We've got island clinics and an offshore maintenance firm asking for much the same thing: an unmanned cargo aircraft that takes off and lands straight up, but flies the distance on a wing. We'd build it to order, one customer at a time, about 60 a year in all. The load is a delivery box 520 mm long, 270 wide and 330 high with up to 30 kg of goods in it, and one person must be able to change it without tools. It should cover 250 km between refuellings at 100 km/h or better. Their sites have petrol and a mains socket, so recharging or swapping batteries at every stop is fine. Allow two minutes of hovering per flight, with at least 1.3 times its weight in lift for gusty landings.

All sites are at sea level, up to 30 °C, with rain and salt air. Take-off mass has to stay under 150 kg for our permit. Design the wing for 3.8 g, the light-aircraft figure, and the gear for 2 g touchdowns with some sideways drift. With its rotors turning it must fit a pad 6.5 m wide and 4.5 m long, and it must come apart to go in a trailer 3.5 by 2.4 m inside. Ground crew need to be able to stop everything that spins from outside, without going near it.

I'd like to build one for about €45,000 in parts and labour, and keep tooling for the whole aircraft under €60,000. We have the usual light-aircraft workshop: composites, machining, welding, woodwork, sheet metal, printing and paint. Outside suppliers can do castings, mouldings, electronics and most other things.

The designer's answer:

**1. Hovering is short, the crossing is long**

I size for 132 kg at take-off: about 92 kg with the empty box, 30 kg of goods and 10 kg of petrol. That is 1,295 N. Hover takes about 30 kW.
- A pure multicopter would need 2.5 h × 30 kW = 75 kWh for 250 km. At 0.2 kWh/kg that is 375 kg of battery, so it is out.
- Tilting the lift rotors forward would save a separate propeller, but it puts a moving joint in every lift path and still needs a petrol generator.
- I take four fixed electric rotors for lift and a petrol pusher for cruise. The price is about 11 kg of lift drives and 15 kg of packs that idle in cruise.

**2. Two booms carry both rotors and tail**

The booms stand 2,000 mm apart, with rotors 1,220 ahead of the main spar and 1,000 behind it. A tail carried by the pod would need a third beam, just where the pusher turns. With the tail on the booms, the propeller sits free behind the pod. A 36-inch rotor comes within about 555 mm of the centreline and the pusher reaches about 280, so their discs stay apart.

The span is 5,700 mm and the wing area about 3 m². At 32 m/s the lift coefficient is 1,295 / (0.61 × 32² × 3) = 0.69, well short of stall.

**3. The load must not upset the balance**

The rotors' centre lies at y = 110 (y counts forward from the main spar). The engine hangs at the back, so the lift packs go in the nose at y = 1,030. The box sits at y = 330 and the tank under the spar. Taking out 30 kg moves the balance 30 × 220 / 102 = 65 mm aft. The rotors can trim that, but the loaded aircraft should balance slightly ahead of 110.

**4. Lift drives and control**

- Each rotor gives 323 N at 14.6 N m, and 486 N at 22 N m. The motors are rated 16.5 N m, with a 22 N m peak. Four give 1,944 N, or 1.5 times the weight.
- Two 32 Ah packs in series give 89 V. Using 60% of their charge at 370 A lasts 0.6 × 32 / 370 h = 3.1 minutes.
- Rotor torque alone yaws weakly, at 0.045 N m per newton of thrust. Leaning each motor 5° outboard adds 0.087 × 1.11 = 0.097. Shifting 40 N on each rotor then gives 23 N m instead of 7.
- An aileron at full throw needs about 627 Pa × 0.95 m × 0.132² m² × 0.25 = 2.6 N m. Its servo gives 5 through equal arms.

**5. A wing that comes apart at the booms**

Each outer wing slides its 50 mm spar into the 55 mm centre spar. A 22 mm tube in the rear spar clocks it and one screw locks it. The spars are 7075-T6 tube.

The lock screw enters from behind, at the tubes' mid-height, where lift hardly stresses them, and bites in a plug bonded inside the joiner. It stands 173 mm from the free end of a 290 mm joint. Holes in the joiner's top and bottom would meet about 350 × 173 / 290 = 209 MPa there, and three times that at their edges: some 630, where the alloy breaks near 570. The key goes in through an opening under the wing, which is taped over for flight.

At 3.8 g with lift spread by chord:

| Section | Moment | Stress |
|---|---|---|
| Joiner | 1,170 N m / 3,340 mm³ | 350 MPa |
| Splice to tip spar | 543 N m / 1,526 mm³ | 356 MPa |
| Centre spar at keels, less about 800 N m for weight outboard | 1,880 N m / 5,180 mm³ | 363 MPa |

The outer wing's own weight, left out of the first two rows, would ease them to about 290 and 310 MPa. The alloy yields near 500 and breaks near 570 MPa. The booms are clamped in saddles under the wing, and the tail plugs onto their ends.

**6. Twenty-eight shells per aircraft, at this price**

Laminated carbon would be lighter and stiffer. But 60 aircraft need 1,680 shells a year, and two hours' lay-up each is 3,360 hours. I vacuum-form them in PC-ABS and stiffen them with laser-cut plywood frames, ribs and 2 mm stringers. The cost aim decides this, and the aircraft pays in mass.

**7. Touchdown loads stay out of the plywood floor**

Two bent 7075 plates, 6 mm thick, are the landing springs. They rock in rubber on metal spacers that bear on two aluminium rails.
- At 2 g each foot takes 648 N. With half of that sideways, the plate sees 249 N m / 696 mm³ = 357 MPa at its bolts.
- I allow 159 N m in each rail over the front bow. The 18 × 10 rail alone would see about 800 MPa there. A 3 × 40 guide along it makes a deeper beam and brings this to 143 MPa in the guide and 65 in the rail. The guides also locate the box, with 2 mm at each side.
- A 30 mm web does the same over the rear bow.

**8. Petrol under the electronics**

PC-ABS cracks in petrol, so the 13.5-litre tank has its own bay, closed by two frames, the keels, a shelf and an aluminium tray that drains overboard. The ignition box is behind the firewall. The tank comes out forward through a screwed panel and up through the hatch.

Bent webs and two bearers take the engine's load to the rear frame, so the shell does not carry it.

**9. One hatch for box, packs and tank**

The whole spine hinges up 85° on goosenecks. Three sliding latches stay open by a detent, so one hand can release them in turn and then lift.

**10. Leads and stopping**

Positive leads are sheathed and fused; the minus bar is the only bare conductor. The lift leads run behind plywood guards beside the cargo, along the wing and inside the booms, with a plug at each field joint. An arming plug and an ignition switch stand on the flanks of the nose, reached from ahead. A stop receiver on the nose frame has a relay in both circuits, and opens them when the crew press a handheld stop. The starter has a feed of its own, so its controller is enabled from the ignition circuit and stops with it.

**Making**
- Shells: vacuum-formed in halves so that they leave the tool, then trimmed. Routed openings have 3.5 mm inside corners.
- Frames, ribs, stringers, keels and guides: laser-cut flat, with tabs and halved joints that locate one another.
- Spars and booms: sawn tube, bent for the tail's spar. The main wing joint is honed and ground to 50.05 over 49.85, and the rear one is reamed.
- Motor mounts, tail necks and lock plugs: turned, and the mounts then milled. Saddles and collars: milled.
- Tank: rotomoulded PA6, with its neck machined and tapped.
- Bought: motors, controllers, rotors, engine, servos, packs, latches, fuel fittings and connectors.

**Assembly**
1. Bond floor, rails, frames, keels and spars in a jig, with the minus bar and harness in place.
2. Bond on the belly; fit tank, flight electronics and the hatch's hinge bows; bond on the deck.
3. Build the centre wing, then bolt on landing gear, fuses, contactor and engine.
4. Clamp in the finished booms, plug on the tail, then the outer wings.
5. Strap in packs and box, fit the hatch, check the balance and the stop circuits. Rotors and propeller go on last.

**Check**

| Target | Verdict |
|---|---|
| Box, 30 kg, one person, no tools | Fits, and its latches and straps need no tools. A full box weighs 31 kg, and handling guides stop near 25 kg even close to the body, so I supply each site with a hand-cranked hoist that reaches over the pod and hooks into the lid's two grips; whether one person can bring the box out over the pod's side with it is to be tested. The hoist isn't in the model yet, and the buyer has still to say whether it is allowed |
| Under 150 kg | 132 kg by estimate, or about 143 with the second lift motors named below, before their fuses, heavier mounts and second supply, the closer stringers, and any larger packs or tank. Until the mass of these is worked out, the limit isn't shown to hold; to be weighed. My 80 kg budget with the empty box is missed by about 12 kg, or 23 with them |
| Pad 6.5 × 4.5 m | Met: 5.7 × 3.9 m |
| Trailer 3.5 × 2.4 m | Each piece fits: the booms are about 3 m long, the centre wing 2.11 m wide; how they stack is to be tested |
| Two minutes' hover | 3.1 minutes by charge, but 2.6 by the packs' heat on a 30 °C day, or 2.1 if they start at 35 °C, calculated. With the second lift motors these two fall to about 2.1 and 1.7, which needs the change to the packs or their arming limit given under 30 °C; to be tested |
| Lift 1.3 × weight | 1.5, or 1.4 at 30 °C, calculated; to be tested |
| 100 km/h, 250 km | 115 km/h. At a glide ratio of 9, about 7.5 kW burns 3.4 kg/h, giving some 340 km. The second lift motors add 8% to the weight and, at 627 Pa on four fronts of 100 × 90 mm, about 23 N to a drag of 144. That leaves about 270 km, less what their stopped rotors cost, so 250 km isn't shown: that drag has to be worked out before release, and the tank enlarged if it takes the rest; to be tested |
| 3.8 g | Spars hold by calculation. Missed by the upper skin, which may wrinkle from about 2.3 g in strong sun; to be tested. The sun takes 1.5 g, so the upper stringers must stand about 40 × √(3.8 / 5.3) = 34 mm apart instead of 40, at some cost in mass. The pair beside the spar would then touch it near the tip, so their depth has to be worked out anew |
| 2 g drifting touchdown | Metal parts within yield by calculation; the plywood frames that hold the rails need a drop test |
| 30 °C | Packs warm by 19 K in two minutes, to 49 °C against a 55 °C limit, or to 54 from the 35 °C at which the controller still arms. At 143 kg they warm by about 19 × (143 / 132)³ = 24 K, so larger packs or a lower arming limit must be worked out; to be tested |
| Rain and salt | Not shown: the 7075 spars and most of the plywood are drawn bare, and must be anodised and sealed first. To be tested |
| Outside shut-off | Met by calculation, with a handheld stop: of 10 dBm sent, 71 dB are lost over 100 m, which leaves −61 dBm where its receiver needs −100; to be tested beside the running aircraft, and tried before every start. The two switches alone would miss the need, as they lie only about 0.4 m from the front rotors' discs, and the radio command needs a working flight board. The receiver opens both circuits only on command, as the aircraft flies out of its range |
| €45,000 and tooling | Not costed; formed shells, flat laser parts and bought drives serve it. Parts, labour and tools must be priced before release |

Weak spots, of which I accept only the second:
- Losing one lift motor in hover loses the aircraft. That could kill someone below, so each mount needs a second motor, rotor and controller, on a fuse of their own, or a shorted controller would stop both motors. With 11 kg more, the one left lifts 351 N of its 486, but the range, packs' heat, booms, spars, gear and price must be worked out again. Neither these second drives nor the table's closer stringers are in the model that follows, and the drives hold up its release. One pair of packs in series, one main fuse and one contactor feed every lift motor, so a second supply has to be worked out too.
- The packs must be charged or swapped at every stop.
- A front boom with 3.6 kg at its end swings at about 12 Hz, so the rotors pass through that at some 720 rpm while spinning up. This needs a ground test, once the swing is worked out with the second motors' weight; until then it stays open.

design.py (build123d, millimetres) builds the pieces and their assembly, and ends with product, the parts list, where each made piece names the folder of its shop programs. Its other words: bodies: what moves as one, the first standing still; joins: how the copies of a body hold; joints: a tree, each at 0 in the pose drawn; stops: copies that meet at the end of a range; loops: pins that close a linkage; cables: drawn only; order: each copy with the way it comes from, and how far; show: about six seconds of the product at work; carries: the load of its use; yearly: how many are made in a year; spec: the ratings, loads, sizes and flows of such a product; drives: what moves each axis; tools: tool points with their payload; balances: it walks, flies, swims or balances. Part 1 of 6:

FILE: design.py
"""ZAI VT120: a twin-boom cargo aircraft that rises on four electric rotors and cruises on a petrol twin."""

import functools
import math
from bisect import bisect
from collections import namedtuple

from build123d import *


# Sizes count from the main spar (y = 0, nose toward +y) and from the wing's chord plane (z = 0).
WING_Z = 560  # chord plane above the ground
SIDES = (-1, 1)  # left, right
UPPER, LOWER = 1, -1

DECK_WALL, BELLY_WALL, SKIN_WALL, OUTER_SKIN_WALL = 1.4, 1.8, 1.2, 1
BOND, SEAM = 0.15, 0.16  # glue line under a skin, and between two skins
PLY, THIN_PLY, SHEET = 6, 4, 3
PLAY = 0.3  # of a tab in its slot, and of a tube in a rib
ROUTER_R = 3.5  # inside corners that a cutter leaves
LEAD_IN = 0.8  # on the tubes that plug into the spars

# Planform of pod and wing root: x, leading edge y, trailing edge y
PLAN = [(0, 1530, -556), (30, 1518, -547), (60, 1485, -520), (90, 1433, -488), (120, 1360, -469), (150, 1266, -462),
        (180, 1148, -459), (210, 985, -455), (240, 805, -449), (270, 625, -440), (290, 507, -432), (310, 415, -423),
        (330, 360, -413), (355, 322, -401), (390, 295, -386), (440, 277, -371), (510, 269, -359), (600, 262, -353),
        (700, 254, -350)]
TIP = (2850, 88, -296)
CAMBER = 0.02  # NACA 2415
ROOT_GROWTH = 0.2  # share of the root's extra chord that also thickens it
# Spine and belly stand on the wing section: y, half width of the crown, half width at the foot, rise
SPINE = [(-560, 70, 140, 100), (-440, 92, 190, 128), (-335, 110, 285, 141), (-110, 142, 440, 129), (100, 162, 480, 110),
         (300, 173, 410, 94), (500, 173, 345, 86), (725, 173, 305, 83), (950, 166, 275, 88), (1160, 135, 250, 88),
         (1380, 85, 210, 60), (1535, 40, 180, 36)]
BELLY = [(-560, 55, 140, 85), (-440, 85, 205, 170), (-335, 125, 275, 228), (-200, 165, 345, 256), (0, 175, 385, 248),
         (300, 175, 390, 238), (500, 172, 370, 234), (725, 158, 345, 226), (950, 132, 320, 202), (1160, 100, 290, 165),
         (1380, 58, 250, 110), (1535, 30, 220, 80)]
TRANSOM_Y = -490
POD_X, BREAK_X = 350, 1055  # where the centre wing and the outer wing begin

# Hatch
HATCH_Z, HATCH_GAP, HATCH_SEAM = 140, 0.4, 2.5
COAMING_Z, COAMING_W, GASKET_W, GASKET_T = 138, 20, 8, 4
HATCH_KEEL_Z, HATCH_LAP_Z, HATCH_BOW_Y = 130, 149, (-180, 1000)
PIVOT_X, PIVOT_Z, HATCH_OPEN = -200, 85, 85
GOOSE_R, GOOSE_W, GOOSE_EYE, GOOSE_ANGLE, STOP_R = 95, 18, 12, -60, 55  # gooseneck of the hinge
BUSH_D, BUSH_FLANGE, BUSH_PLAY = 10, 2, 0.3
LATCH_X, NOSE_LATCH_X, LATCH_Z, LATCH_TRAVEL, LATCH_KNOB, LATCH_SCREWS = 115, 32, 118, 8, 14, 20
KNOB_D, KNOB_H, KNOB_HOLE, SHUTTER_D, SHUTTER_T = 7, 56, 17, 26, 1.5
PULL_AT, PULL_D, PULL_DEPTH = (125, 330), 25, 20  # a flush finger pull by the free edge

# Inside the pod
NOSE_FRAME_Y, BAY_FRAME_Y, MAIN_FRAME_Y, REAR_FRAME_Y = 1180, 620, 43, -225
HALF_FRAME_Y, HALF_FRAME_TAB_X = 895, 130
FRAME_NOTCH_X, FRAME_NOTCH_Z = 95, 85
KEEL_X, KEEL_T, KEEL_TABS = 215, 4, {REAR_FRAME_Y: (-110, -45, 20), MAIN_FRAME_Y: (-170, -110, -45, 20, 80)}
FLANK_WINDOW = {MAIN_FRAME_Y: [(236, -135), (322, -32), (322, 36), (236, 36)], REAR_FRAME_Y: [(236, -80), (290, -12), (290, 18), (236, 30)]}
KEELSON_Y, KEELSON_H = (-440, 1400), 12
TAB_L, TAB_X = 30, (-70, 70)
LONGERON_Y, LONGERON_W = (420, 1380), 26
FLOOR_Z, FLOOR_HALF, FLOOR_END = -240, 140, 735
RAIL_X, RAIL_W, RAIL_H, RAIL_Y = 128, 18, 10, (-260, BAY_FRAME_Y + PLY / 2)
GUIDE_H, GUIDE_Y, GUIDE_TAPER, GUIDE_SCREW_Y = 40, 60, (240, 16), (90, 250, 400, 458, 524, 595)
RAIL_WEB_H, RAIL_WEB_Y, RAIL_WEB_TAPER, RAIL_WEB_SCREW_Y = 30, (-250, 0), (130, 14), (-238, -200, -140, -15)  # over the rear bow
GUARD_X, GUARD_H, GUARD_TAB_Z, LEAD_RAMP_Y = 178, 44, (0, -150), (545, 150)  # the lift leads climb to the wing behind a guard
BATTERY_FLOOR_Z, SHELF_Z = -140, 43
CARGO, CARGO_Y, CASE_R = (270, 520, 330), 330, 8
CARGO_GRIP, CARGO_GRIP_Y, GRIP_BAR = (70, 130, 40), 150, (16, 10)
PACK, PACK_X, PACK_Y, PACK_POLES, PACK_HANDLE = (110, 235, 155), 57, 1030, ((-24, -100), (24, -45)), (100, 36)
PACK_SIGNAL, PACK_SIGNAL_D = (36, 100), 14  # the monitor's socket, in the pack's rear face
STRAP_W, STRAP_T, STRAP_X, TANK_STRAP_X, STRAP_SLOT = 25, 1.5, 57, 38, 5
TANK_Y, TANK_Z, TANK_L, TANK_H, TANK_WALL, TANK_R = -91, -217, 258, 196, 3, 12
TANK_WAIST, TANK_WIDTHS = 52, (254, 308, 302)  # height of the parting; widths at foot, parting and top
TANK_WELL, TANK_WELL_R = (72, -40, 41), 8  # a corner is sunk from this x and y, so deep that the module passes under the spar
TANK_PORT_X, TANK_PORT_Y, TANK_PORT_D, TANK_PITCH, TANK_THREAD = 110, -3, 36, 2, 14  # M36 x 2
TANK_NECK_D, TANK_NECK_H, TANK_DOME = 40, 22, 8  # the dome closes the neck in the mould
TANK_HEAD, PUMP_D, TANK_BEARER_X, TANK_PLAY = (41, 18), 30, 100, 2  # the head's hexagon, across flats and high
TRAY_T, TRAY_R, TRAY_CORNER, TRAY_KNEE_Z, TRAY_TOP_Z = 0.4, 1, (143, -248.4), -156, -22
NIPPLE_AT, NIPPLE_D, NIPPLE_L, SEAL_D, SEAL_FLANGE, SEAL_SQUEEZE = (45, -94), 8, 40, 25, (40, 2), 0.4
PANEL_T, PANEL_GASKET_T, PANEL_GASKET_FREE = 0.8, 1.2, 1.5
# The right half of the tank panel, and of its screws
PANEL_CORNERS = [(117, -236), (117, -229), (144, -229), (173, -172), (173, -9), (137, -9), (127, -3)]
PANEL_SCREWS = [(72, -227), (151, -197), (165, -150), (165, -92), (165, -34), (110, -11), (37, -11)]
BOX_HALF, BOX_WINDOW, BOX_WAY_Y, LID_T, LID_GASKET_T, LID_GASKET_FREE = 136, (228, 236), 0, 1.5, 1.5, 2  # the avionics box
LID, LID_SCREW_AT = (260, 260), (122, 116)
VENT_X, VENT_Z, VENT_D, VENT_WALL, VENT_Y = 195, -20, 22, 1, (-468, REAR_FRAME_Y + PLY / 2)
PITOT_X, PITOT_Z, PITOT_D, PITOT_TIP_Y = 30, -100, 8, 1515
STATIC_AT, STATIC_D, STATIC_L = (1250, -45), 6, 14  # a static port in each flank
AIR_D, AIR_IN, AIR_OUT = 25, (60, 1400, -130), (50, -330)  # cooling air enters under the nose and leaves under the engine bay
DRAIN_D, DRAINS, DRIVER_D = 12, [(20, -60), (20, 80), (20, 645)], 7.5

# Landing bows
BOW_Y, BOW_W = (442, -290), 144  # rear edges
BOW_Z, BOW_T, BOW_FLAT, BOW_R, BOW_ANGLE = -287, 6, 150, 50, 52
BOW_TAPER, BOW_TIP = 162, (12, 46)
LEG_WINDOW, BOW_SLOT = (103, BOW_W / 2, 98, 56), (210, 28)  # middle, length, width; the slot in the flat takes no more of the section than the bolts do
BOW_BOLTS, BOW_HOLE, SPACER_D, SLEEVE_D = (40, 124), 14, 18, 10
PAD_D, PAD_T, PAD_FREE = 24, 6, 7  # flange of the rubber bushes between which a bow rocks, fitted and free
FOOT_D = 26

SPAR_D, SPAR_WALL, SPAR_Z = 55, 2.5, 8
REAR_SPAR_D, REAR_SPAR_WALL, REAR_SPAR_Y = 25, 1.5, -135
OUTER_SPAR_D, OUTER_SPAR_WALL, OUTER_SPAR_X = 50, 2, (765, 1700)
TIP_SPAR_WALL, TIP_SPAR_X, SPLICE_D = 1, (1600, 2390), 47.8
DRAG_TUBE_D, DRAG_TUBE_WALL, DRAG_TUBE_X = 22, 1.5, (935, 1250)
JOINER_BORE, JOINER_D, DRAG_BORE, JOINER_RUN_OUT = 50.05, 49.85, 22.2, 5  # finished sizes of the wing joint
POD_RIB_X, INNER_RIB_X, MID_RIB_X, ROOT_RIB_X = 346, 354, (505, 700), 1066
WING_RIB_X, TIP_BAY_RIB_X, TIP_TONGUE = (1240, 1650, 2140), 2610, 150
TIP_WEB_HOLE, TIP_WEB_HOLE_X = 28, (2460, 2510, 2560, 2655, 2705, 2755, 2805)
STRINGER_Y = {UPPER: (180, 140, 100, 60, 20, -20, -60, -100, -145, -200, -265), LOWER: (145, 85, 25, -25, -85, -145, -215, -275)}
STRINGER_T, STRINGER_LAP, STRINGER_NOSE, NOSE_STRIP_W = 2, 3, 26, 9
COLLAR, COLLAR_T, COLLAR_SCREWS, LOCK_HOLE, LOCK_PLUG_WALL = (66, 62), 14, (26, 24), 6.4, 10
KEY_OPENING, KEY_OPENING_Y = (68, 44), -58  # under the lock screw's head, between two stringers; a key swings 60 degrees in it
HARNESS_Y, HARNESS_Z, HARNESS_WAY = 76, 7, (34, 40)  # cable way ahead of the spar

# Booms
BOOM_X, BOOM_D, BOOM_WALL, REAR_BOOM_D = 1000, 70, 1.2, 75
BOOM_Z = -80
ROTOR_Y = (1220, -1000)
BOOM_END_Y = -1563
SADDLE_Y, SADDLE_W, SADDLE_T, SADDLE_TOP = (150, -205), 104, 14, 17
SADDLE_SCREW_Z, CAP_SCREW_X, CAP_EAR, CAP_RING, CLAMP_GAP = (10, -4), 44, 24, 9, 1  # the cap's screws are tightened to 4 N m
SADDLE_THREAD, CAP_THREAD = 11, 16
DOWEL_D, DOWEL_L, DOWEL_REACH = 5, 12, 4  # in the rear saddle; it clocks the boom and sets it lengthwise
BOOM_PLUG, BOOM_PLUG_D, BOOM_PLUG_STEM, BOOM_PLUG_ELBOW, WING_PLUG_D, WING_PLUG_L = (30, 46), 25, 4, 9, 16, 18
BOOM_SOCKET, BOOM_SOCKET_Z = (76, 60), (-22, 30)
MOUNT_D, MOUNT_AHEAD, MOUNT_BEHIND, MOUNT_CONE, MOUNT_NOSE = 62, 58, 115, 12, 44
MOUNT_BORE, MOUNT_TOP, MOUNT_BOTTOM, MOUNT_DECK = 25, 20, -16, 6
MOUNT_POCKET, MOUNT_POCKET_Y, MOUNT_POCKET_R, MOUNT_SEAT, MOUNT_HOLLOW = (48, 104), -25, 10.5, 52, (54, -98)
SPIGOT_L, SPIGOT_WALL, SPIGOT_PLAY = 70, 2, 0.3
CLOCK_AT, CLOCK_HOLE, CLOCK_WALL, CLOCK_THREAD = 10, 4.1, 4, 7  # a screw from below clocks and secures each bonded spigot
ESC_Y, ESC_W, ESC_SCREW_X, ESC_SCREW_Y, ESC_BLOCK = (40, -92), 52, 19, (34, -86), (22, 20, 22)

# Lift drives
MOTOR_D, MOTOR_H, MOTOR_PCD, MOTOR_SHAFT = 100, 90, 50, 12
MOTOR_BEARING_Z = (16, 68)
MOTOR_SHOULDER_D = 24  # between the bearings; it bears on their outer rings
CIRCLIP_Z, CIRCLIP_T, CIRCLIP_GROOVE = 14.9, 1, (11.5, 1.1)  # DIN 471 12 x 1 under the lower bearing, which takes the rotor's pull
MOTOR_TOOTH, MOTOR_CAN, MOTOR_MAGNET = 8, 4, (2.5, 14)  # width of a stator tooth, wall of the bell, thickness and width of a magnet
MOTOR_COIL = ((22, 11), (38, 19))  # radius and width at each end of a coil
MOTOR_CANT = 5  # each leans outboard, so that its thrust adds to its torque in yaw
ROTOR_ANGLE, HUB_D, HUB_H, HUB_PCD, PILOT_D = 45, 56, 20, 30, 10
ROTOR_PLATE_D, ROTOR_PLATE_T = 44, 4
# Radius, width seen along the axis, pitch angle, thickness. A rotor lifts 323 N at 4400 rpm and 14.6 N m, 486 N at 5400 rpm and 22 N m
ROTOR_BLADE = [(20, 34, 8, 11), (80, 60, 20, 11), (140, 72, 20, 10), (200, 74, 16, 9), (260, 71, 12.5, 8), (320, 64, 10, 7), (378, 54, 8.5, 5), (436, 36, 7.5, 4)]

# Tail
TAIL_Y, TAIL_CHORD, TAIL_TOP_X = -1740, 305, 260
TAIL_SLOPE = 30
TAIL_SPAR_D, TAIL_SPAR_WALL, TAIL_SPAR_Y, TAIL_SPAR_R, TAIL_SPAR_PAST = 25, 2, -72, 125, 25
TAIL_SPAR_HOLE, TAIL_TOP_RIB_X, TAIL_WAY_Y, TAIL_WAY_D = 25.2, 215, -35, 16
NECK_D, NECK_L, NECK_FLANGE, BUFFER_L = 44, 44, 6, 14
NECK_PIN_D, NECK_PIN_L, NECK_BORE, NECK_PLUG_L = 36, 90, 24, 50
NECK_PLAY, NECK_LEAD_IN, NECK_HOLLOW = 0.2, (2.5, 8), 34
SOCKET_D, SOCKET_WALL, SOCKET_CONE, SOCKET_NOSE_L, SOCKET_CAP_L, TAIL_END_Y = 60, 1.5, 50, 70, 18, -2196
SOCKET_SPIGOT, SOCKET_LOCK, LOCK_SINK, SPAR_SEAT_L, SPAR_SEAT_BORE, TAIL_PLUG_L, RECEPTACLE_L = 35, 60, 13.5, 44, 48, 10, 27
FIN_Y, FIN_T, FIN_CANT = (-1900, -2172), 1.5, 15
FIN_DEPTH, FIN_TIP = 150, 100

# Control surfaces, each in its own panel's coordinates: ends, hinge line, throw, and the servo's place
Surface = namedtuple("Surface", "inner outer hinge_y hinge_z throw servo_z")
AILERON = Surface(1425, 2375, -188, 7, 20, 8)
RUDDERVATOR = Surface(70, 770, -220, 4, 25, 0)
AILERON_SLIT_X = (1370, 2510)
END_GAP = 2
HINGE_REACH, HINGE_PRONG, HINGE_AT = 14, 5, (0.06, 0.35, 0.65, 0.94)
# Servos: length, width, depth under the flange, height over it, output to the near end, screw pattern, screw, arm, rod
Servo = namedtuple("Servo", "length width depth height offset holes screw arm rod")
SERVO = Servo(60, 30, 40, 10, 15, (68, 18), 4, 42, 80)
THROTTLE_SERVO = Servo(40, 20, 28, 10, 10, (48, 10), 3, 18, 56)
SERVO_FLANGE, ARM_GAP, ROD_EYE, ROD_PLAY, HORN_FOOT = 3, 5, 6, 0.2, 26
SERVO_RIB, ARM_SLOT = 5, (12, 40)
COVER, COVER_T, COVER_GAP, COVER_LAND, COVER_SCREWS = (70, 108), 1.2, 0.5, 12, (58, 5)  # under each servo

# Engine
ISOLATOR_D, ISOLATOR_L, ENGINE_BOLTS = 25, 22, (88, 100)
BEARER_D, BEARER_THREAD = 10, 16
MOUNT_WEB_T, MOUNT_WEB_X, MOUNT_WEB_HALF = 2, (33, 58, 160, 182), (59, 80)  # edges and bends from firewall to rear frame, and half heights there
MOUNT_WEB_SCREW_X, MOUNT_WEB_SCREW_Z, MOUNT_WEB_HOLES = 173, (51, 70), ((48, 62), (128, 76), (218, 86))
RING_T, RING_LAND = 9, 0.6  # the ring ahead of the firewall, and the square edge that its bevel leaves
RING_WINDOW, RING_SCREWS = [(30, -84), (63, -62), (63, 62), (20, 86)], [(73, 0), (30, 98)]  # its right half
BEARER_FLANGE = (18, 2)  # of the bushes in the rear frame
ENGINE_W, ENGINE_H, ENGINE_PLATE, ENGINE_END_Y = 112, 84, 6, -676
CYLINDER_Y, CYLINDER_D, HEAD_D, HEAD_X = -578, 64, 92, (113, 148)
PLUG_CAP, SILENCER_X = (131, -556), 90
THROTTLE_Y, THROTTLE_Z, THROTTLE_TRAVEL, BRACKET_X = -582, -78, 75, 10
BRACKET_SCREWS = [(-634, -52), (-662, -52)]
PUSHER_Y, PUSHER_HUB, PUSHER_PCD, PUSHER_ANGLE, PUSHER_WASHER = -690, (92, 66), 44, 30, (66, 5)
# At full throttle and 32 m/s the engine turns it at 7000 rpm, for 260 N
PUSHER_BLADE = [(28, 40, 50, 28), (70, 60, 46, 22), (115, 84, 35, 16), (160, 100, 26, 12), (205, 106, 21, 9), (245, 106, 18, 6)]

# Electrics
BUS_W, INSULATOR_H, INSULATOR_X = 20, 20, 115
BUS_Y, BUS_HALF, OUTLET_X, FEED_X = 655, 170, (147, 162), -81  # the minus bar
PLUS_LEAD_X, LEAD_SHIFT = (182, 192), (38, 24)  # behind the bay frame, minus and plus step so far outboard
LEAD_D, FEED_D, FEED_CORE, LUG_L, LUG_T = 7, 13, 10, 26, 2
START_D, START_WAY, CROSSING_Y = 7, (192, 49), 736  # the starter's lead runs over the shelf, outside the tank bay
BOARD_T, BOARD_STAND = 1.6, 10
GROMMET_D, HOSE_GROMMET_D, TAIL_GROMMET_D = 20, 12, 10  # holes that take a grommet
GENERATOR_WAY, IGNITION_WAY, HOSE_WAY = (0, 0), (-22, -66), (8, -70)  # through the firewall
Board = namedtuple("Board", "at size")
POWER_BOARD, FLIGHT_BOARD = Board((0, -20), (120, 90)), Board((-64, -162), (80, 80))
BOARD_INSET = 4.5
# Sockets of the boards: where the lead leaves each, from the board's middle, and which way
POWER_SOCKETS = {"flight board": ((-33, -45), (0, -1)), "regulator": ((-6, -45), (0, -1)), "throttle": ((9, -45), (0, -1)), "pump": ((22, -45), (0, -1)),
                 "ignition": ((39, -45), (0, -1)), "left wing": ((-60, -18), (-1, 0)), "right wing": ((60, -18), (1, 0)), "trunk": ((60, 10), (1, 0)),
                 "backup": ((60, 29), (1, 0))}
FLIGHT_SOCKETS = {"power board": ((12, 40), (0, 1)), "receiver": ((31, -18), None), "radio": ((31, 8), None)}
# Boxed units: where the middle of the base lies on what carries it, size, distance of its two M4 screws, and the way along which they lie
Unit = namedtuple("Unit", "at size screws along", defaults=[(1, 0)])
EAR_W, EAR_T, NUT_BARREL, NUT_FLANGE = 12, 3, 5.5, (15, 1)
CONTACTOR, FUSE, BRANCH_FUSES = Unit((14, 775), (56, 60, 58), 68), Unit((48, 850), (90, 30, 35), 102), Unit((14, 705), (110, 44, 30), 122)
CURRENT_SENSOR, BACKUP = Unit((FEED_X, 780), (40, 30, 48), 52), Unit((-140, 770), (50, 90, 58), 102, (0, 1))
JUNCTION = Unit((135, 775), (56, 80, 25), 92, (0, 1))
RANGEFINDER, SWITCH = Unit((-50, 700), (46, 32, 26), 36), Unit((112, -62), (46, 32, 26), 36)
FLANK_PORT = (-80, -100)  # of the filler at the right, and of the catch tank's vent at the left
FILLER, CATCH_TANK = Unit(FLANK_PORT, (46, 32, 26), 46, (0, 1)), Unit(FLANK_PORT, (110, 76, 50), 90, (0, 1))
BARREL_D, BARREL_END_Z, BARREL_PROUD = 20, -284, 6
RECEIVER, RADIO = Unit((68, -166), (60, 60, 18), 72, (0, 1)), Unit((72, -100), (60, 40, 18), 72)
REGULATOR, IGNITION = Unit((0, -272), (74, 56, 34), ENGINE_BOLTS[0]), Unit((0, -100), (74, 40, 34), 88)
AIR_DATA = Unit((PITOT_X, PITOT_Z + 12), (44, 48, 24), 30)
STOP_RECEIVER = Unit((-42, -118), (60, 36, 24), 44)

# Standard screws: head diameter, key, pitch, clearance hole
SCREW = {3: (5.5, 2.5, 0.5, 3.4), 4: (7, 3, 0.7, 4.5), 5: (8.5, 4, 0.8, 5.5), 6: (10, 5, 1, 6.6)}
WASHER = {5: (5.3, 10, 1), 6: (6.4, 12, 1.6)}
GEAR_WASHER = (6.4, 25, 2)
BUTTON_HEAD = {3: (5.7, 1.65, 2), 4: (7.6, 2.2, 2.5)}  # diameter, height, key
LOCK_NUT = {5: (8, 4.7, 6.2), 6: (10, 5.2, 7)}  # across flats, height of the hexagon, whole height

# Worked out from the above
ALONG_X, ALONG_Y, ALONG_Z = Vector(1, 0, 0), Vector(0, 1, 0), Vector(0, 0, 1)
BASE = (Align.CENTER, Align.CENTER, Align.MIN)
TOP = (Align.CENTER, Align.CENTER, Align.MAX)
CUT = Mode.SUBTRACT


def sin(degrees):
    return math.sin(math.radians(degrees))


def cos(degrees):
    return math.cos(math.radians(degrees))


def tan(degrees):
    return math.tan(math.radians(degrees))


def clearance(screw):
    return SCREW[screw][3]


RAIL_TOP = FLOOR_Z + RAIL_H
RAIL_WEB_X = RAIL_X + (RAIL_W + SHEET) / 2
STRINGERS = [(side, y) for side, ys in STRINGER_Y.items() for y in ys]
SOCKET_HOLES = [(TAIL_SPAR_Y, TAIL_SPAR_HOLE), (TAIL_WAY_Y, TAIL_GROMMET_D)]
BOOM_RIB_X = (BOOM_X - (SADDLE_W + SHEET) / 2, BOOM_X + (SADDLE_W + SHEET) / 2)
COLLAR_X = BOOM_RIB_X[0] - (SHEET + COLLAR_T) / 2
COLLAR_HOLES = [(s * COLLAR_SCREWS[0], SPAR_Z + t * COLLAR_SCREWS[1]) for s in SIDES for t in SIDES]
JOINER_L, DRAG_L = [BREAK_X - xs[0] + JOINER_RUN_OUT for xs in (OUTER_SPAR_X, DRAG_TUBE_X)]
SPLICE_X = (TIP_SPAR_X[0], OUTER_SPAR_X[1])
BOOM_TUBE_Y = (ROTOR_Y[1] + MOUNT_AHEAD, ROTOR_Y[0] - MOUNT_BEHIND)
REAR_BOOM_Y = (BOOM_END_Y + NECK_FLANGE, ROTOR_Y[1] - MOUNT_BEHIND)
SOCKET_Y = BOOM_END_Y - NECK_L - BUFFER_L
SOCKET_TUBE_Y = (TAIL_END_Y + SOCKET_CAP_L, SOCKET_Y - SOCKET_NOSE_L)
TAIL_TOP_Z = BOOM_Z + (BOOM_X - TAIL_TOP_X) * tan(TAIL_SLOPE)
PANEL_L = (BOOM_X - TAIL_TOP_X) / cos(TAIL_SLOPE)
TAIL_RIB_X = (RUDDERVATOR.inner - END_GAP - THIN_PLY / 2, RUDDERVATOR.outer + END_GAP + THIN_PLY / 2, PANEL_L - SOCKET_D / 2 - THIN_PLY)
AILERON_RIB_X = (AILERON.inner - END_GAP - THIN_PLY / 2, AILERON.outer + END_GAP + THIN_PLY / 2)
HINGE_BOW_Y = (MAIN_FRAME_Y + PLY / 2 + BUSH_PLAY + SHEET / 2, BAY_FRAME_Y - PLY / 2 - BUSH_PLAY - SHEET / 2)
STOP_ANGLE = GOOSE_ANGLE + HATCH_OPEN + math.degrees(math.asin((GOOSE_W + SCREW[5][0]) / 2 / STOP_R))
HATCH_STOP = (PIVOT_X + STOP_R * cos(STOP_ANGLE), PIVOT_Z + STOP_R * sin(STOP_ANGLE))
BOW_KNEE = Vector(BOW_FLAT + BOW_R * sin(BOW_ANGLE), 0, BOW_Z - BOW_T - BOW_R * (1 - cos(BOW_ANGLE)))
LEG_L = (BOW_KNEE.Z + BOW_T / 2 * cos(BOW_ANGLE) + WING_Z - FOOT_D / 2) / sin(BOW_ANGLE)
GEAR_BOLTS = [(s * RAIL_X, y + k) for y in BOW_Y for s in SIDES for k in BOW_BOLTS]
ENGINE_Y = TRANSOM_Y - SEAM - SHEET - ISOLATOR_L
ENGINE_MOUNTS = [(s * ENGINE_BOLTS[0] / 2, t * ENGINE_BOLTS[1] / 2) for s in SIDES for t in SIDES]
BEARER_Y, BEARER_MOUNTS = TRANSOM_Y - SEAM + MOUNT_WEB_T, [(x, z) for x, z in ENGINE_MOUNTS if z > 0]
MOUNT_WEB_SCREWS = [(s * MOUNT_WEB_SCREW_X, t * z) for s in SIDES for t in SIDES for z in MOUNT_WEB_SCREW_Z]
TANK_BAY_Y, KEEL_FACE_X = (REAR_FRAME_Y + PLY / 2, MAIN_FRAME_Y - PLY / 2), KEEL_X - KEEL_T / 2
BOX_Y, BOX_RIM_Z = sum(TANK_BAY_Y) / 2, FRAME_NOTCH_Z - THIN_PLY
LID_SCREWS = [(s * LID_SCREW_AT[0], BOX_Y + t * LID_SCREW_AT[1]) for s in (-1, 0, 1) for t in (-1, 0, 1) if s or t]
BUS_Z = BATTERY_FLOOR_Z + INSULATOR_H + SHEET
BOARD_Z = SHELF_Z + BOARD_STAND
SOCKET_Z = BOARD_Z + BOARD_T + 4
TRUNK_WAY, WING_WAY, ENGINE_WAY = (170, SOCKET_Z), (250, 55), (8, SOCKET_Z + 2)
KEEL_WAY, PUMP_WAY, FEED_WAY = (POWER_BOARD.at[1] + POWER_SOCKETS["left wing"][0][1], 60), (POWER_SOCKETS["pump"][0][0], -88), (HOSE_WAY[0], -12)
BEARER_L, BEARER_TOP = REAR_FRAME_Y - PLY / 2 - BEARER_FLANGE[1] - BEARER_Y, (ENGINE_BOLTS[1] + BEARER_D) / 2
ON_BATTERY_DECK = (FUSE, CONTACTOR, BRANCH_FUSES, CURRENT_SENSOR, BACKUP, JUNCTION)
SWITCHES = [SWITCH._replace(at=(s * SWITCH.at[0], SWITCH.at[1])) for s in SIDES]  # arming plug, ignition switch
SWITCH_Y = NOSE_FRAME_Y + (PLY + SWITCH.size[2]) / 2
TANK_MOUTH = (TANK_PORT_X, TANK_PORT_Y - TANK_Y, TANK_H - TANK_WELL[2] + TANK_NECK_H)
TANK_TOP = TANK_Z + TANK_MOUTH[2]
SPACER_SHOULDER, SPACER_L, BUSH_L = FLOOR_Z - BOW_Z - PAD_T, FLOOR_Z - BOW_Z + BOW_T + PAD_T, SHEET + 2 * BUSH_PLAY
SOCKET_SCREWS = [(HARNESS_Y + s * 25, HARNESS_Z + t * 12) for s in SIDES for t in SIDES]
ESC_SCREWS = [(s * ESC_SCREW_X, y) for s in SIDES for y in ESC_SCREW_Y]
LOCK_Y, SOCKET_DEPTH = SOCKET_Y - SOCKET_LOCK, NECK_PIN_L - BUFFER_L + 2
SOCKET_BORE_R = (SOCKET_D - SPIGOT_PLAY) / 2 - SOCKET_WALL
TAIL_SPAR_FOOT = (BOOM_X + TAIL_SPAR_PAST * cos(TAIL_SLOPE), BOOM_Z - TAIL_TOP_Z - TAIL_SPAR_PAST * sin(TAIL_SLOPE))
THROTTLE_SERVO_Y, THROTTLE_ARM_X = THROTTLE_Y - THROTTLE_SERVO.rod, BRACKET_X + THROTTLE_SERVO.height + ARM_GAP
PITOT_ROOT_Y = NOSE_FRAME_Y + PLY / 2 + AIR_DATA.size[2]
LATCH_BOW_Y = NOSE_FRAME_Y - PLY / 2 - BUSH_PLAY - SHEET / 2
LATCH_SEATS = [(LATCH_X, HINGE_BOW_Y[0], 1), (LATCH_X, HINGE_BOW_Y[1], -1), (NOSE_LATCH_X, LATCH_BOW_Y, -1)]  # x, the bow's y, and the side on which the latch stands
LATCH_HOLES = [(x, y + way * (SHEET / 2 + LATCH_KNOB + LATCH_TRAVEL / 2)) for x, y, way in LATCH_SEATS]


# ---------------------------------------------------------------- lines of the aircraft

def faired(rows):
    """A batten (natural cubic spline) through a table: gives the other columns at any value of the first."""
    knots = [row[0] for row in rows]
    steps = [b - a for a, b in zip(knots, knots[1:])]
    columns, bends = list(zip(*rows))[1:], []
    for v in columns:
        lean, load = [0.0], [0.0]
        for i in range(1, len(steps)):
            pivot = 2 * (steps[i - 1] + steps[i]) - steps[i - 1] * lean[-1]
            kink = (v[i + 1] - v[i]) / steps[i] - (v[i] - v[i - 1]) / steps[i - 1]
            load.append((6 * kink - steps[i - 1] * load[-1]) / pivot)
            lean.append(steps[i] / pivot)
        bend = [0.0]
        for a, b in zip(lean[::-1], load[::-1]):
            bend.append(b - a * bend[-1])
        bends.append(bend[::-1])

    def read(value):
        i = min(max(bisect(knots, value) - 1, 0), len(steps) - 1)
        t = (value - knots[i]) / steps[i]
        u = 1 - t
        return [u * v[i] + t * v[i + 1] + ((u**3 - u) * m[i] + (t**3 - t) * m[i + 1]) * steps[i] ** 2 / 6 for v, m in zip(columns, bends)]

    return read


root_edges = faired([(-x, lead, trail) for x, lead, trail in PLAN[:0:-1]] + PLAN)
HUMPS = {UPPER: faired(SPINE), LOWER: faired(BELLY)}


def straight_edges(x):
    share = (abs(x) - PLAN[-1][0]) / (TIP[0] - PLAN[-1][0])
    return [a + (b - a) * share for a, b in zip(PLAN[-1][1:], TIP[1:])]


def edges_at(x):
    """Leading and trailing edge at x."""
    return root_edges(x) if abs(x) < PLAN[-1][0] else straight_edges(x)


def naca(f, camber=0.0):
    """Height of a 15% NACA four-digit section at the share f of its chord, in chords."""
    f = min(max(f, 0), 1)
    half = 0.75 * (0.2969 * math.sqrt(f) - 0.126 * f - 0.3516 * f**2 + 0.2843 * f**3 - 0.1036 * f**4)
    return half + camber * (1 - ((f - 0.4) / (0.4 if f < 0.4 else 0.6)) ** 2)


def height(x, y, side):
    """Distance of the outer skin from the chord plane: the wing section, with the spine or the belly on it."""
    (lead, trail), (plain_lead, plain_trail) = edges_at(x), straight_edges(x)
    chord, plain = lead - trail, plain_lead - plain_trail
    section = naca((lead - y) / chord, CAMBER * side) * (plain + (chord - plain) * ROOT_GROWTH)
    if abs(x) > PLAN[-1][0]:
        return section
    crown, foot, rise = HUMPS[side](y)
    shoulder, nose, stern = (9, 120, 28) if side == UPPER else (22, 160, 28)  # lengths over which it is rounded off
    flank = shoulder * sum(math.log1p(math.exp((s * x - crown) / shoulder)) for s in SIDES) / (foot - crown)
    fullness = 1 - 0.22 * (x / crown) ** 2 / (1 + (x / crown) ** 2 / 4) if side == UPPER else 1 + 0.9 * flank
    ends = math.tanh(math.sqrt(max(lead - y, 0) / nose)) * math.tanh(max(y - trail, 0) / stern)
    return section + rise * fullness * max(1 - flank, 0) ** 2 * ends


def wing(x, turn, side):
    """A point of pod or wing; turn runs from 0 at the leading edge to pi at the trailing edge."""
    lead, trail = edges_at(x)
    y = lead - (lead - trail) * (1 - math.cos(turn)) / 2
    return Vector(x, y, side * height(x, y, side))


def tail(x, turn, side):
    """The same on a tail panel, whose leading edge is its x axis. NACA 0015"""
    f = (1 - math.cos(turn)) / 2
    return Vector(x, -f * TAIL_CHORD, side * naca(f) * TAIL_CHORD)


def turn_at(form, x, y):
    lead, trail = form(x, 0, UPPER).Y, form(x, math.pi, UPPER).Y
    return math.acos(min(max(1 - 2 * (lead - y) / (lead - trail), -1), 1))


def skin_z(form, x, y, side):
    return form(x, turn_at(form, x, y), side).Z


def beneath(form, x, turn, side, depth, across=ALONG_X, thick=0):
    """The point that lies depth under the skin, on the edge of a plate that stands square to across."""
    chordwise = form(x, min(turn + 0.004, math.pi), side) - form(x, max(turn - 0.004, 0), side)
    spanwise = form(x + 0.5, turn, side) - form(x - 0.5, turn, side)
    inward = spanwise.normalized().cross(chordwise.normalized()).normalized() * side
    lean = inward.dot(across)
    flat = inward - across * lean
    return form(x, turn, side) + flat * ((depth + abs(lean) * thick / 2) / flat.dot(flat))


def limit(inside, low, high):
    """The value between low and high at which inside stops being true."""
    for _ in range(40):
        middle = (low + high) / 2
        low, high = (middle, high) if inside(middle) else (low, middle)
    return low


def half_width(y):
    return limit(lambda x: edges_at(x)[1] < y < edges_at(x)[0], 0, POD_X + 20)


def flank(y, z):
    """The x at which the belly's outside passes through (y, z)."""
    return limit(lambda x: height(x, y, LOWER) > -z, 0, half_width(y))


def on_flank(y, z, s=1):
    """That point, and the way out of the skin there."""
    out = Vector(2 * s, flank(y - 1, z) - flank(y + 1, z), flank(y, z - 1) - flank(y, z + 1))
    return Vector(s * flank(y, z), y, z), out.normalized()


def on_spine(x, y):
    """A point of the upper skin, and the way out of it there."""
    out = Vector(height(x - 1, y, UPPER) - height(x + 1, y, UPPER), height(x, y - 1, UPPER) - height(x, y + 1, UPPER), 2)
    return Vector(x, y, height(x, y, UPPER)), out.normalized()


def under_hatch(x, y, z):
    """Whether the point is clear of the spine's inner face."""
    slope = math.hypot(height(x + 1, y, UPPER) - height(x - 1, y, UPPER), height(x, y + 1, UPPER) - height(x, y - 1, UPPER)) / 2
    return height(x, y, UPPER) - z > (DECK_WALL + BOND) * math.hypot(1, slope)


# The mouldings: form, stations along x, points on each section, upper and lower wall
Moulding = namedtuple("Moulding", "form stations points upper lower", defaults=[SKIN_WALL, SKIN_WALL])
POD = Moulding(wing, range(-18, 367, 6), 96, DECK_WALL, BELLY_WALL)
CENTRE_WING = Moulding(wing, range(336, 1069, 12), 40)
OUTER_WING = Moulding(wing, range(BREAK_X - 15, TIP[0] + 16, 365), 40, OUTER_SKIN_WALL, OUTER_SKIN_WALL)
TAIL_PANEL = Moulding(tail, range(-25, 876, 300), 40)
TAIL_TOP = Moulding(tail, range(-285, 286, 190), 40)


def wall_of(moulding, side):
    return moulding.upper if side == UPPER else moulding.lower


@functools.cache
def body(moulding, side, depth):
    """Upper or lower half of a moulding, depth under its skin, on a drafted plinth beyond the chord plane."""
    plinth, sections = -side * (10 if depth else 5), []
    for x in moulding.stations:
        line = [beneath(moulding.form, x, math.pi * k / moulding.points, side, depth) for k in range(moulding.points + 1)]
        corners = [line[-1], Vector(x, line[-1].Y - 2, plinth), Vector(x, line[0].Y + 5, plinth), line[0]]
        arch = Edge.make_spline(line, parameters=list(range(len(line))))
        sections.append(Wire([arch, *(Edge.make_line(a, b) for a, b in zip(corners, corners[1:]))]))
    return Solid.make_loft(sections)


@functools.cache
def shell(moulding, side, xs, ys=(-600, 1600), zs=(SEAM / 2, 400)):
    """The part of a moulding's wall that lies between those limits; zs count away from the chord plane."""
    with BuildPart() as skin:
        with Locations((sum(xs) / 2, sum(ys) / 2, side * sum(zs) / 2)):
            Box(xs[1] - xs[0], ys[1] - ys[0], zs[1] - zs[0])
        add(body(moulding, side, 0), mode=Mode.INTERSECT)
        add(body(moulding, side, wall_of(moulding, side)), mode=CUT)
    return skin.part


def handed(part, side):
    return part if side > 0 else mirror(part, Plane.YZ)


# ---------------------------------------------------------------- sketching aids

def plate(thick):
    """The plane of a flat piece that lies evenly about z = 0."""
    return Plane.XY.offset(-thick / 2)


def holes(d, *places):
    with Locations(*places):
        Circle(d / 2, mode=CUT)


def slots(width, depth, *places, radius=0, mode=CUT):
    with Locations(*places):
        RectangleRounded(width, depth, radius, mode=mode) if radius else Rectangle(width, depth, mode=mode)


def band(xs, ys, mode):
    slots(abs(xs[1] - xs[0]), abs(ys[1] - ys[0]), (sum(xs) / 2, sum(ys) / 2), mode=mode)


def rounded(corners, radius):
    with BuildSketch() as outline:
        with BuildLine():
            Polyline(corners, close=True)
        make_face()
        fillet(outline.vertices(), radius)
    return outline.sketch


def mirrored(corners):
    return corners + [(-x, y) for x, y in corners[::-1]]


def unit_screws(*units):
    return [tuple(middle + s * way * unit.screws / 2 for middle, way in zip(unit.at, unit.along)) for unit in units for s in SIDES]


def board_screws(board):
    (x, y), (length, width) = board
    return [(x + s * (length / 2 - BOARD_INSET), y + t * (width / 2 - BOARD_INSET)) for s in SIDES for t in SIDES]


def circle_of(pcd, count, start=0):
    return [(pcd / 2 * cos(start + 360 * k / count), pcd / 2 * sin(start + 360 * k / count)) for k in range(count)]


def rib_outline(moulding, x, thick):
    """The section at x inside the skins, as (y, z); it ends where it is 4 deep."""
    inner = lambda turn, side: beneath(moulding.form, x, turn, side, wall_of(moulding, side) + BOND, thick=thick)
    end = limit(lambda turn: inner(turn, UPPER).Z - inner(turn, LOWER).Z > 4, 1, math.pi)
    line = [inner(end * abs(k) / 48, UPPER if k >= 0 else LOWER) for k in range(-48, 49)]
    with BuildSketch() as outline:
        with BuildLine():
            arch = Spline([(p.Y, p.Z) for p in line])
            Line(arch @ 1, arch @ 0)
        make_face()
    return outline.sketch


def stringer_foot(x, y, side):
    """The z of a stringer's free edge."""
    return side * min(0.8 * height(x, y, side) - 5, height(x, y, side) - 9)


def rib_windows(form, x, *spans, rim=10):
    def edge(y, side):
        z = skin_z(form, x, y, side) - side * rim
        return side * min(side * z, side * stringer_foot(x, y, side) - STRINGER_LAP) if form is wing else z

    for span in spans:
        add(rounded([(y, edge(y, side)) for side in (UPPER, LOWER) for y in span[::side]], 5), mode=CUT)


def nose_edge(moulding, x):
    """The y at which the skins' insides are a strip's thickness apart, behind the leading edge."""
    inner = lambda turn, side: beneath(moulding.form, x, turn, side, wall_of(moulding, side) + BOND)
    return min(inner(limit(lambda turn: side * inner(turn, side).Z < PLY / 2, 0, 1), side).Y for side in (UPPER, LOWER))


def nose_notch(moulding, x, thick):
    back = min(nose_edge(moulding, x + s * thick / 2) for s in SIDES) - NOSE_STRIP_W - PLAY / 2
    band((back, back + 40), (-(PLY + PLAY) / 2, (PLY + PLAY) / 2), CUT)


def frame_outline(y, thick):
    """The pod's section at y inside the skins, as (x, z)."""
    half = half_width(y)
    closed = half < POD_X
    stations = [half * (sin(90 * k / 48) if closed else k / 48) for k in range(49)]
    lines = []
    for side in (UPPER, LOWER):
        line = [beneath(wing, x, turn_at(wing, x, y), side, wall_of(POD, side) + BOND, ALONG_Y, thick) for x in stations]
        lines.append([(p.X, p.Z) for p in line])
    if closed:
        lines[0][-1] = lines[1][-1] = (min(lines[0][-1][0], lines[1][-1][0]), 0)
    with BuildSketch() as outline:
        with BuildLine():
            top, bottom = [Spline([(-x, z) for x, z in line[:0:-1]] + line) for line in lines]
            if not closed:
                Line(top @ 0, bottom @ 0)
                Line(top @ 1, bottom @ 1)
        make_face()
    return outline.sketch


def hatch_outline(inset, z=COAMING_Z):
    """The opening at the height z, inset from the skin."""
    middle, count = 430, 72
    line = []
    for k in range(count):
        dx, dy = 170 * sin(360 * k / count), 850 * cos(360 * k / count)
        reach = limit(lambda r: under_hatch(r * dx, middle + r * dy, z), 0.3, 1.2)
        line.append(Vector(reach * dx, middle + reach * dy))
    inward = [(line[(k + 1) % count] - line[k - 1]).cross(ALONG_Z).normalized() for k in range(count)]
    with BuildSketch() as outline:
        with BuildLine():
            Spline([p + n * inset for p, n in zip(line, inward)], periodic=True)
        make_face()
    return outline.sketch


def folds(corners, radius, thick):
    """The flats and the bend angles of sheet that lies to the left of a line through the corners."""
    legs = [Vector(b) - Vector(a) for a, b in zip(corners, corners[1:])]
    angles = [math.degrees(math.atan2(a.cross(b).Z, a.dot(b))) for a, b in zip(legs, legs[1:])]
    setbacks = [0, *[(radius + thick * (angle > 0)) * tan(abs(angle) / 2) for angle in angles], 0]
    return [leg.length - a - b for leg, a, b in zip(legs, setbacks, setbacks[1:])], angles


def folded(corners, radius, thick):
    """The section of that sheet."""
    flats, angles = folds(corners, radius, thick)
    way = (Vector(corners[1]) - Vector(corners[0])).normalized()
    with BuildSketch() as section:
        with BuildLine():
            ends = []
            for left in (0, thick):
                start = Vector(corners[0]) + ALONG_Z.cross(way) * left
                flat = Line(start, start + way * flats[0])
                for angle, length in zip(angles, flats[1:]):
                    bend = JernArc(flat @ 1, flat % 1, radius + (thick - left if angle > 0 else left), angle)
                    flat = Line(bend @ 1, bend @ 1 + (bend % 1) * length)
                ends += [(start, flat @ 1)]
            for pair in zip(*ends):
                Line(*pair)
        make_face()
    return section.sketch


def turned(profile):
    """A solid about z from its half section [(radius, z), ...]."""
    with BuildPart() as piece:
        with BuildSketch(Plane.XZ):
            with BuildLine():
                Polyline(profile, close=True)
            make_face()
        revolve(axis=Axis.Z)
    return piece.part


def bore(start, way, d, depth):
    """Drills from start along way."""
    with BuildSketch(Plane(start, z_dir=way)) as mouth:
        Circle(d / 2)
    extrude(mouth.sketch, depth, mode=CUT)


def tube(d, wall, span, lead_in=0):
    """A tube along z."""
    with BuildPart() as piece:
        with BuildSketch(Plane.XY.offset(span[0])):
            Circle(d / 2)
            Circle(d / 2 - wall, mode=CUT)
        extrude(amount=span[1] - span[0])
        if lead_in:
            chamfer(piece.edges().filter_by(GeomType.CIRCLE).group_by(SortBy.RADIUS)[-1], lead_in)
    return piece.part


# ---------------------------------------------------------------- pod shells

def make_deck(side):
    return handed(shell(POD, UPPER, (SEAM / 2, POD_X), (TRANSOM_Y, 1600), (SEAM / 2, HATCH_Z)), side)


def belly_holes(side):
    """Start, way, diameter and depth of each hole in that half, drawn on the right one."""
    below = BOW_Z - 5
    found = [((x, y, below), (0, 0, 1), SPACER_D + 2, 56) for x, y in GEAR_BOLTS if x > 0]
    found += [((x, y, below), (0, 0, 1), DRAIN_D, 36) for x, y in DRAINS]
    found += [(AIR_IN, (0, -1, 0), AIR_D, 135), ((*AIR_OUT, below), (0, 0, 1), AIR_D, 78)]
    found += [((VENT_X, VENT_Y[0], VENT_Z), (0, 1, 0), VENT_D + 2, 130)]
    port, out = on_flank(*STATIC_AT)
    found += [(tuple(port + out * 3), tuple(-out), STATIC_D + 0.2, 10)]
    found += [((flank(y, z) + 15, y, z), (-1, 0, 0), d, 40) for y, z, d in ((SWITCH_Y, SWITCH.at[1], BARREL_D + 2), (*FLANK_PORT, SEAL_D))]
    if side > 0:
        return found + [((PITOT_X, PITOT_TIP_Y - 55, PITOT_Z), (0, -1, 0), PITOT_D + 2, 80), ((*NIPPLE_AT, below), (0, 0, 1), NIPPLE_D + 2, 36)]
    return found + [((-x, y, below), (0, 0, 1), d, 53) for d, places in ((BARREL_D + 2, [RANGEFINDER.at]), (DRIVER_D, unit_screws(RANGEFINDER))) for x, y in places]


def make_belly(side):
    with BuildPart() as belly:
        add(shell(POD, LOWER, (SEAM / 2, POD_X), (TRANSOM_Y, 1600)))
        for hole in belly_holes(side):
            bore(*hole)
    return handed(belly.part, side)


def hatch_holes(side):
    """For the knobs of the latches and for the finger pull."""
    seat, out = on_spine(*PULL_AT)
    return [((x, y, HATCH_Z + 30), (0, 0, -1), KNOB_HOLE, 29) for x, y in LATCH_HOLES] + [(tuple(seat + out * 3), tuple(-out), PULL_D, 15)] if side > 0 else []


def make_hatch_panel(side):
    with BuildPart() as panel:
        add(shell(POD, UPPER, (HATCH_SEAM / 2, POD_X), (TRANSOM_Y, 1600), (HATCH_Z + HATCH_GAP, 400)))
        for hole in hatch_holes(side):
            bore(*hole)
    return handed(panel.part, side)


# ---------------------------------------------------------------- pod frames and floors

def open_top(half=FRAME_NOTCH_X, z=FRAME_NOTCH_Z):
    band((-400, 400), (COAMING_Z - PLY, 300), CUT)
    slots(2 * half, 200, (0, z + 100), radius=min(12, half / 2))


def floor_slots(top):
    slots(TAB_L + PLAY, PLY + PLAY, *[(x, top - PLY / 2) for x in TAB_X])


def keel_slots(y):
    slots(KEEL_T + PLAY, TAB_L + PLAY, *[(s * KEEL_X, z) for s in SIDES for z in KEEL_TABS[y]])

def keelson_lap(y):
    """The height at which the keelson and a frame are halved into each other."""
    return BELLY_WALL + KEELSON_H / 2 - height(0, y, LOWER)


def keelson_notch(y):
    band((-(PLY + PLAY) / 2, (PLY + PLAY) / 2), (-300, keelson_lap(y) + PLAY), CUT)


def longeron_notches(y):
    slots(2 * LONGERON_W, 2 * THIN_PLY + PLAY, *[(s * (longeron_edge(y, LOWER) - PLAY), 0) for s in SIDES])


def hinge_holes():
    holes(clearance(5), (PIVOT_X, PIVOT_Z), HATCH_STOP)
    holes(5.5, (LATCH_X, LATCH_Z))


def rail_slots():
    slots(RAIL_W + PLAY, RAIL_H + PLAY, *[(s * RAIL_X, FLOOR_Z + RAIL_H / 2) for s in SIDES])


def floor_way():
    """The frame holds floor and rails from below in flight, and stands on the rails on the ground."""
    slots(2 * FLOOR_HALF + PLAY, PLY + PLAY, (0, FLOOR_Z - PLY / 2))
    rail_slots()


def guard_slots(z):
    slots(THIN_PLY + PLAY, TAB_L + PLAY, *[(s * GUARD_X, z) for s in SIDES])


def tank_way():
    """The opening in the main frame through which the tank slides."""
    foot, waist = [width / 2 + TANK_PLAY for width in TANK_WIDTHS[:2]]
    return rounded(mirrored([(foot, TANK_Z - TANK_PLAY / 2), (waist, TANK_Z + TANK_WAIST - TANK_PLAY), (waist, TANK_Z + TANK_H + TANK_PLAY)]), 8)


def flank_windows(corners):
    """They lie outside the keels, where the frame seals nothing."""
    for s in SIDES:
        add(rounded([(s * x, z) for x, z in corners[::s]], 6), mode=CUT)


def panel_screws():
    return [(0, PANEL_SCREWS[0][1])] + mirrored(PANEL_SCREWS)


def trunk_way():
    slots(24, 12, TRUNK_WAY, radius=5)


def make_nose_frame():
    with BuildPart() as frame:
        with BuildSketch(plate(PLY)):
            add(frame_outline(NOSE_FRAME_Y, PLY))
            open_top(2 * PLY, HATCH_KEEL_Z - PLY)
            slots(240, 132, (0, 20), radius=40)
            holes(5.5, (NOSE_LATCH_X, LATCH_Z))
            floor_slots(BATTERY_FLOOR_Z)
            longeron_notches(NOSE_FRAME_Y)
            keelson_notch(NOSE_FRAME_Y)
            holes(clearance(4), *unit_screws(AIR_DATA, STOP_RECEIVER, *SWITCHES))
            holes(8, (PITOT_X, AIR_DATA.at[1] + 16), *[unit.at for unit in (STOP_RECEIVER, *SWITCHES)])
        extrude(amount=PLY)
    return frame.part


def make_bay_frame():
    with BuildPart() as frame:
        with BuildSketch(plate(PLY)):
            add(frame_outline(BAY_FRAME_Y, PLY))
            open_top()
            floor_way()
            slots(SHEET + PLAY, GUIDE_H + PLAY, *[(s * (RAIL_X + (RAIL_W + SHEET) / 2), FLOOR_Z + GUIDE_H / 2) for s in SIDES])
            guard_slots(GUARD_TAB_Z[1])
            slots(200, 48, (0, -186), radius=12)
            add(rounded(mirrored([(203, -124), (225, -40), (220, 42)]), 8), mode=CUT)
            floor_slots(BATTERY_FLOOR_Z)
            longeron_notches(BAY_FRAME_Y)
            keelson_notch(BAY_FRAME_Y)
            hinge_holes()
            trunk_way()
        extrude(amount=PLY)
    return frame.part


def make_main_frame():
    """The front wall of the tank bay and of the avionics box; a screwed panel shuts the way by which the tank comes out."""
    with BuildPart() as frame:
        with BuildSketch(plate(PLY)):
            add(frame_outline(MAIN_FRAME_Y, PLY))
            band((THIN_PLY / 2 - POD_RIB_X, POD_RIB_X - THIN_PLY / 2), (-300, 300), Mode.INTERSECT)
            open_top()
            floor_way()
            keel_slots(MAIN_FRAME_Y)
            keelson_notch(MAIN_FRAME_Y)
            floor_slots(SHELF_Z)
            hinge_holes()
            trunk_way()
            holes(12, *[(s * WING_WAY[0], WING_WAY[1]) for s in SIDES])
            holes(START_D + 3, START_WAY)
            guard_slots(GUARD_TAB_Z[0])
            add(tank_way(), mode=CUT)
            holes(NUT_BARREL + 0.2, *panel_screws())
            flank_windows(FLANK_WINDOW[MAIN_FRAME_Y])
        extrude(amount=PLY)
    return frame.part


def make_rear_frame():
    """The rear wall of the tank bay and of the avionics box; it carries the engine's mount."""
    with BuildPart() as frame:
        with BuildSketch(plate(PLY)):
            add(frame_outline(REAR_FRAME_Y, PLY))
            band((THIN_PLY / 2 - POD_RIB_X, POD_RIB_X - THIN_PLY / 2), (-300, 300), Mode.INTERSECT)
            open_top()
            holes(GROMMET_D, ENGINE_WAY)
            holes(HOSE_GROMMET_D, FEED_WAY)
            holes(NUT_BARREL + 0.2, *MOUNT_WEB_SCREWS)
            keel_slots(REAR_FRAME_Y)
            keelson_notch(REAR_FRAME_Y)
            floor_slots(FLOOR_Z)
            floor_slots(SHELF_Z)
            rail_slots()
            slots(SHEET + PLAY, RAIL_WEB_H + PLAY, *[(s * RAIL_WEB_X, FLOOR_Z + RAIL_WEB_H / 2) for s in SIDES])
            holes(SLEEVE_D + PLAY, *BEARER_MOUNTS)
            holes(START_D + 3, START_WAY)
            holes(VENT_D + PLAY, *[(s * VENT_X, VENT_Z) for s in SIDES])
            flank_windows(FLANK_WINDOW[REAR_FRAME_Y])
        extrude(amount=PLY)
    return frame.part


def make_half_frame():
    """It stands on the belly and carries the battery floor, just behind the packs."""
    under = BATTERY_FLOOR_Z - PLY
    with BuildPart() as frame:
        with BuildSketch(plate(PLY)):
            add(frame_outline(HALF_FRAME_Y, PLY))
            band((-300, 300), (-300, under), Mode.INTERSECT)
            slots(TAB_L, 2 * PLY, *[(s * HALF_FRAME_TAB_X, under) for s in SIDES], mode=Mode.ADD)
            slots(210, 50, (0, -198), radius=22)
            keelson_notch(HALF_FRAME_Y)
        extrude(amount=PLY)
    return frame.part


def make_firewall():
    half = half_width(TRANSOM_Y)
    stations = [half * sin(90 * k / 12) for k in range(-12, 13)]
    with BuildPart() as wall:
        with BuildSketch(plate(SHEET)):
            with BuildLine():
                for side in (UPPER, LOWER):
                    Spline((-half, 0), *[(x, side * height(x, TRANSOM_Y, side)) for x in stations[2:-2]], (half, 0))
            make_face()
            holes(clearance(6), *ENGINE_MOUNTS)
            holes(GROMMET_D, GENERATOR_WAY, IGNITION_WAY)
            holes(HOSE_GROMMET_D, HOSE_WAY)
            holes(4, *unit_screws(IGNITION), *mirrored(RING_SCREWS))  # M4
        extrude(amount=SHEET)
    return wall.part


def ring_outline(z):
    """The firewall ring's outline at the height z in it: the section of the pod's stern inside the skins."""
    y = TRANSOM_Y - SEAM + RING_T / 2 - z
    lines = [[beneath(wing, x, turn_at(wing, x, y), side, wall_of(POD, side) + BOND, ALONG_Y) for x in [half_width(y) * sin(7 * k) for k in range(12)]] for side in (UPPER, LOWER)]
    with BuildSketch(Plane.XY.offset(z)) as outline:
        with BuildLine():
            top, bottom = [Spline([(-p.X, p.Z) for p in line[:0:-1]] + [(p.X, p.Z) for p in line]) for line in lines]
            Line(top @ 0, bottom @ 0)
            Line(top @ 1, bottom @ 1)
        make_face()
    return outline.sketch


def make_firewall_ring():
    """Screwed and bonded to the firewall. Deck and belly lap 9 to 14 over its bevel on elastic adhesive; the engine's load goes by the webs."""
    with BuildPart() as ring:
        sections = [ring_outline(z) for z in (RING_LAND - RING_T / 2, 0, RING_T / 2)]
        loft(sections)
        extrude(sections[0], RING_LAND, dir=(0, 0, -1))
        with BuildSketch(plate(RING_T)):
            add(rounded(mirrored(RING_WINDOW), 4))
            for d, places in ((clearance(4), mirrored(RING_SCREWS)), (6, unit_screws(IGNITION))):
                with Locations(*places):
                    Circle(d / 2)
        extrude(amount=RING_T, mode=CUT)
    return ring.part


MOUNT_WEB = list(zip(MOUNT_WEB_X, [TRANSOM_Y - SEAM] * 2 + [REAR_FRAME_Y - PLY / 2 - MOUNT_WEB_T] * 2))


def mount_web_plane():
    """The outer face of the web between its bends, from the firewall's end."""
    way = (Vector(MOUNT_WEB[2]) - Vector(MOUNT_WEB[1])).normalized()
    setback = MOUNT_WEB_X[1] - MOUNT_WEB_X[0] - folds(MOUNT_WEB, MOUNT_WEB_T, MOUNT_WEB_T)[0][0]
    return Plane(Vector(MOUNT_WEB[1]) + way * setback, x_dir=way, z_dir=ALONG_Z.cross(way))


def make_mount_web():
    """Two of them splay from the isolators to the rear frame, beside the keels. With the bearers they make two triangles in plan, and upright they are shear webs."""
    length, (low, high) = folds(MOUNT_WEB, MOUNT_WEB_T, MOUNT_WEB_T)[0][1], MOUNT_WEB_HALF
    with BuildPart() as web:
        extrude(folded(MOUNT_WEB, MOUNT_WEB_T, MOUNT_WEB_T), high, both=True)
        with BuildSketch(mount_web_plane()):
            for t in SIDES:
                Polygon([(-40, t * low), (0, t * low), (length, t * high), (-40, t * high)][::t], align=None)
            for along, d in MOUNT_WEB_HOLES:
                with Locations((along, 0)):
                    Circle(d / 2)
        extrude(amount=40, both=True, mode=CUT)
        for (_, y), d, places in ((MOUNT_WEB[0], clearance(6), ENGINE_MOUNTS), (MOUNT_WEB[-1], clearance(4), MOUNT_WEB_SCREWS)):
            for x, z in places:
                bore((x, y, z), ALONG_Y, d, MOUNT_WEB_T)
    return web.part
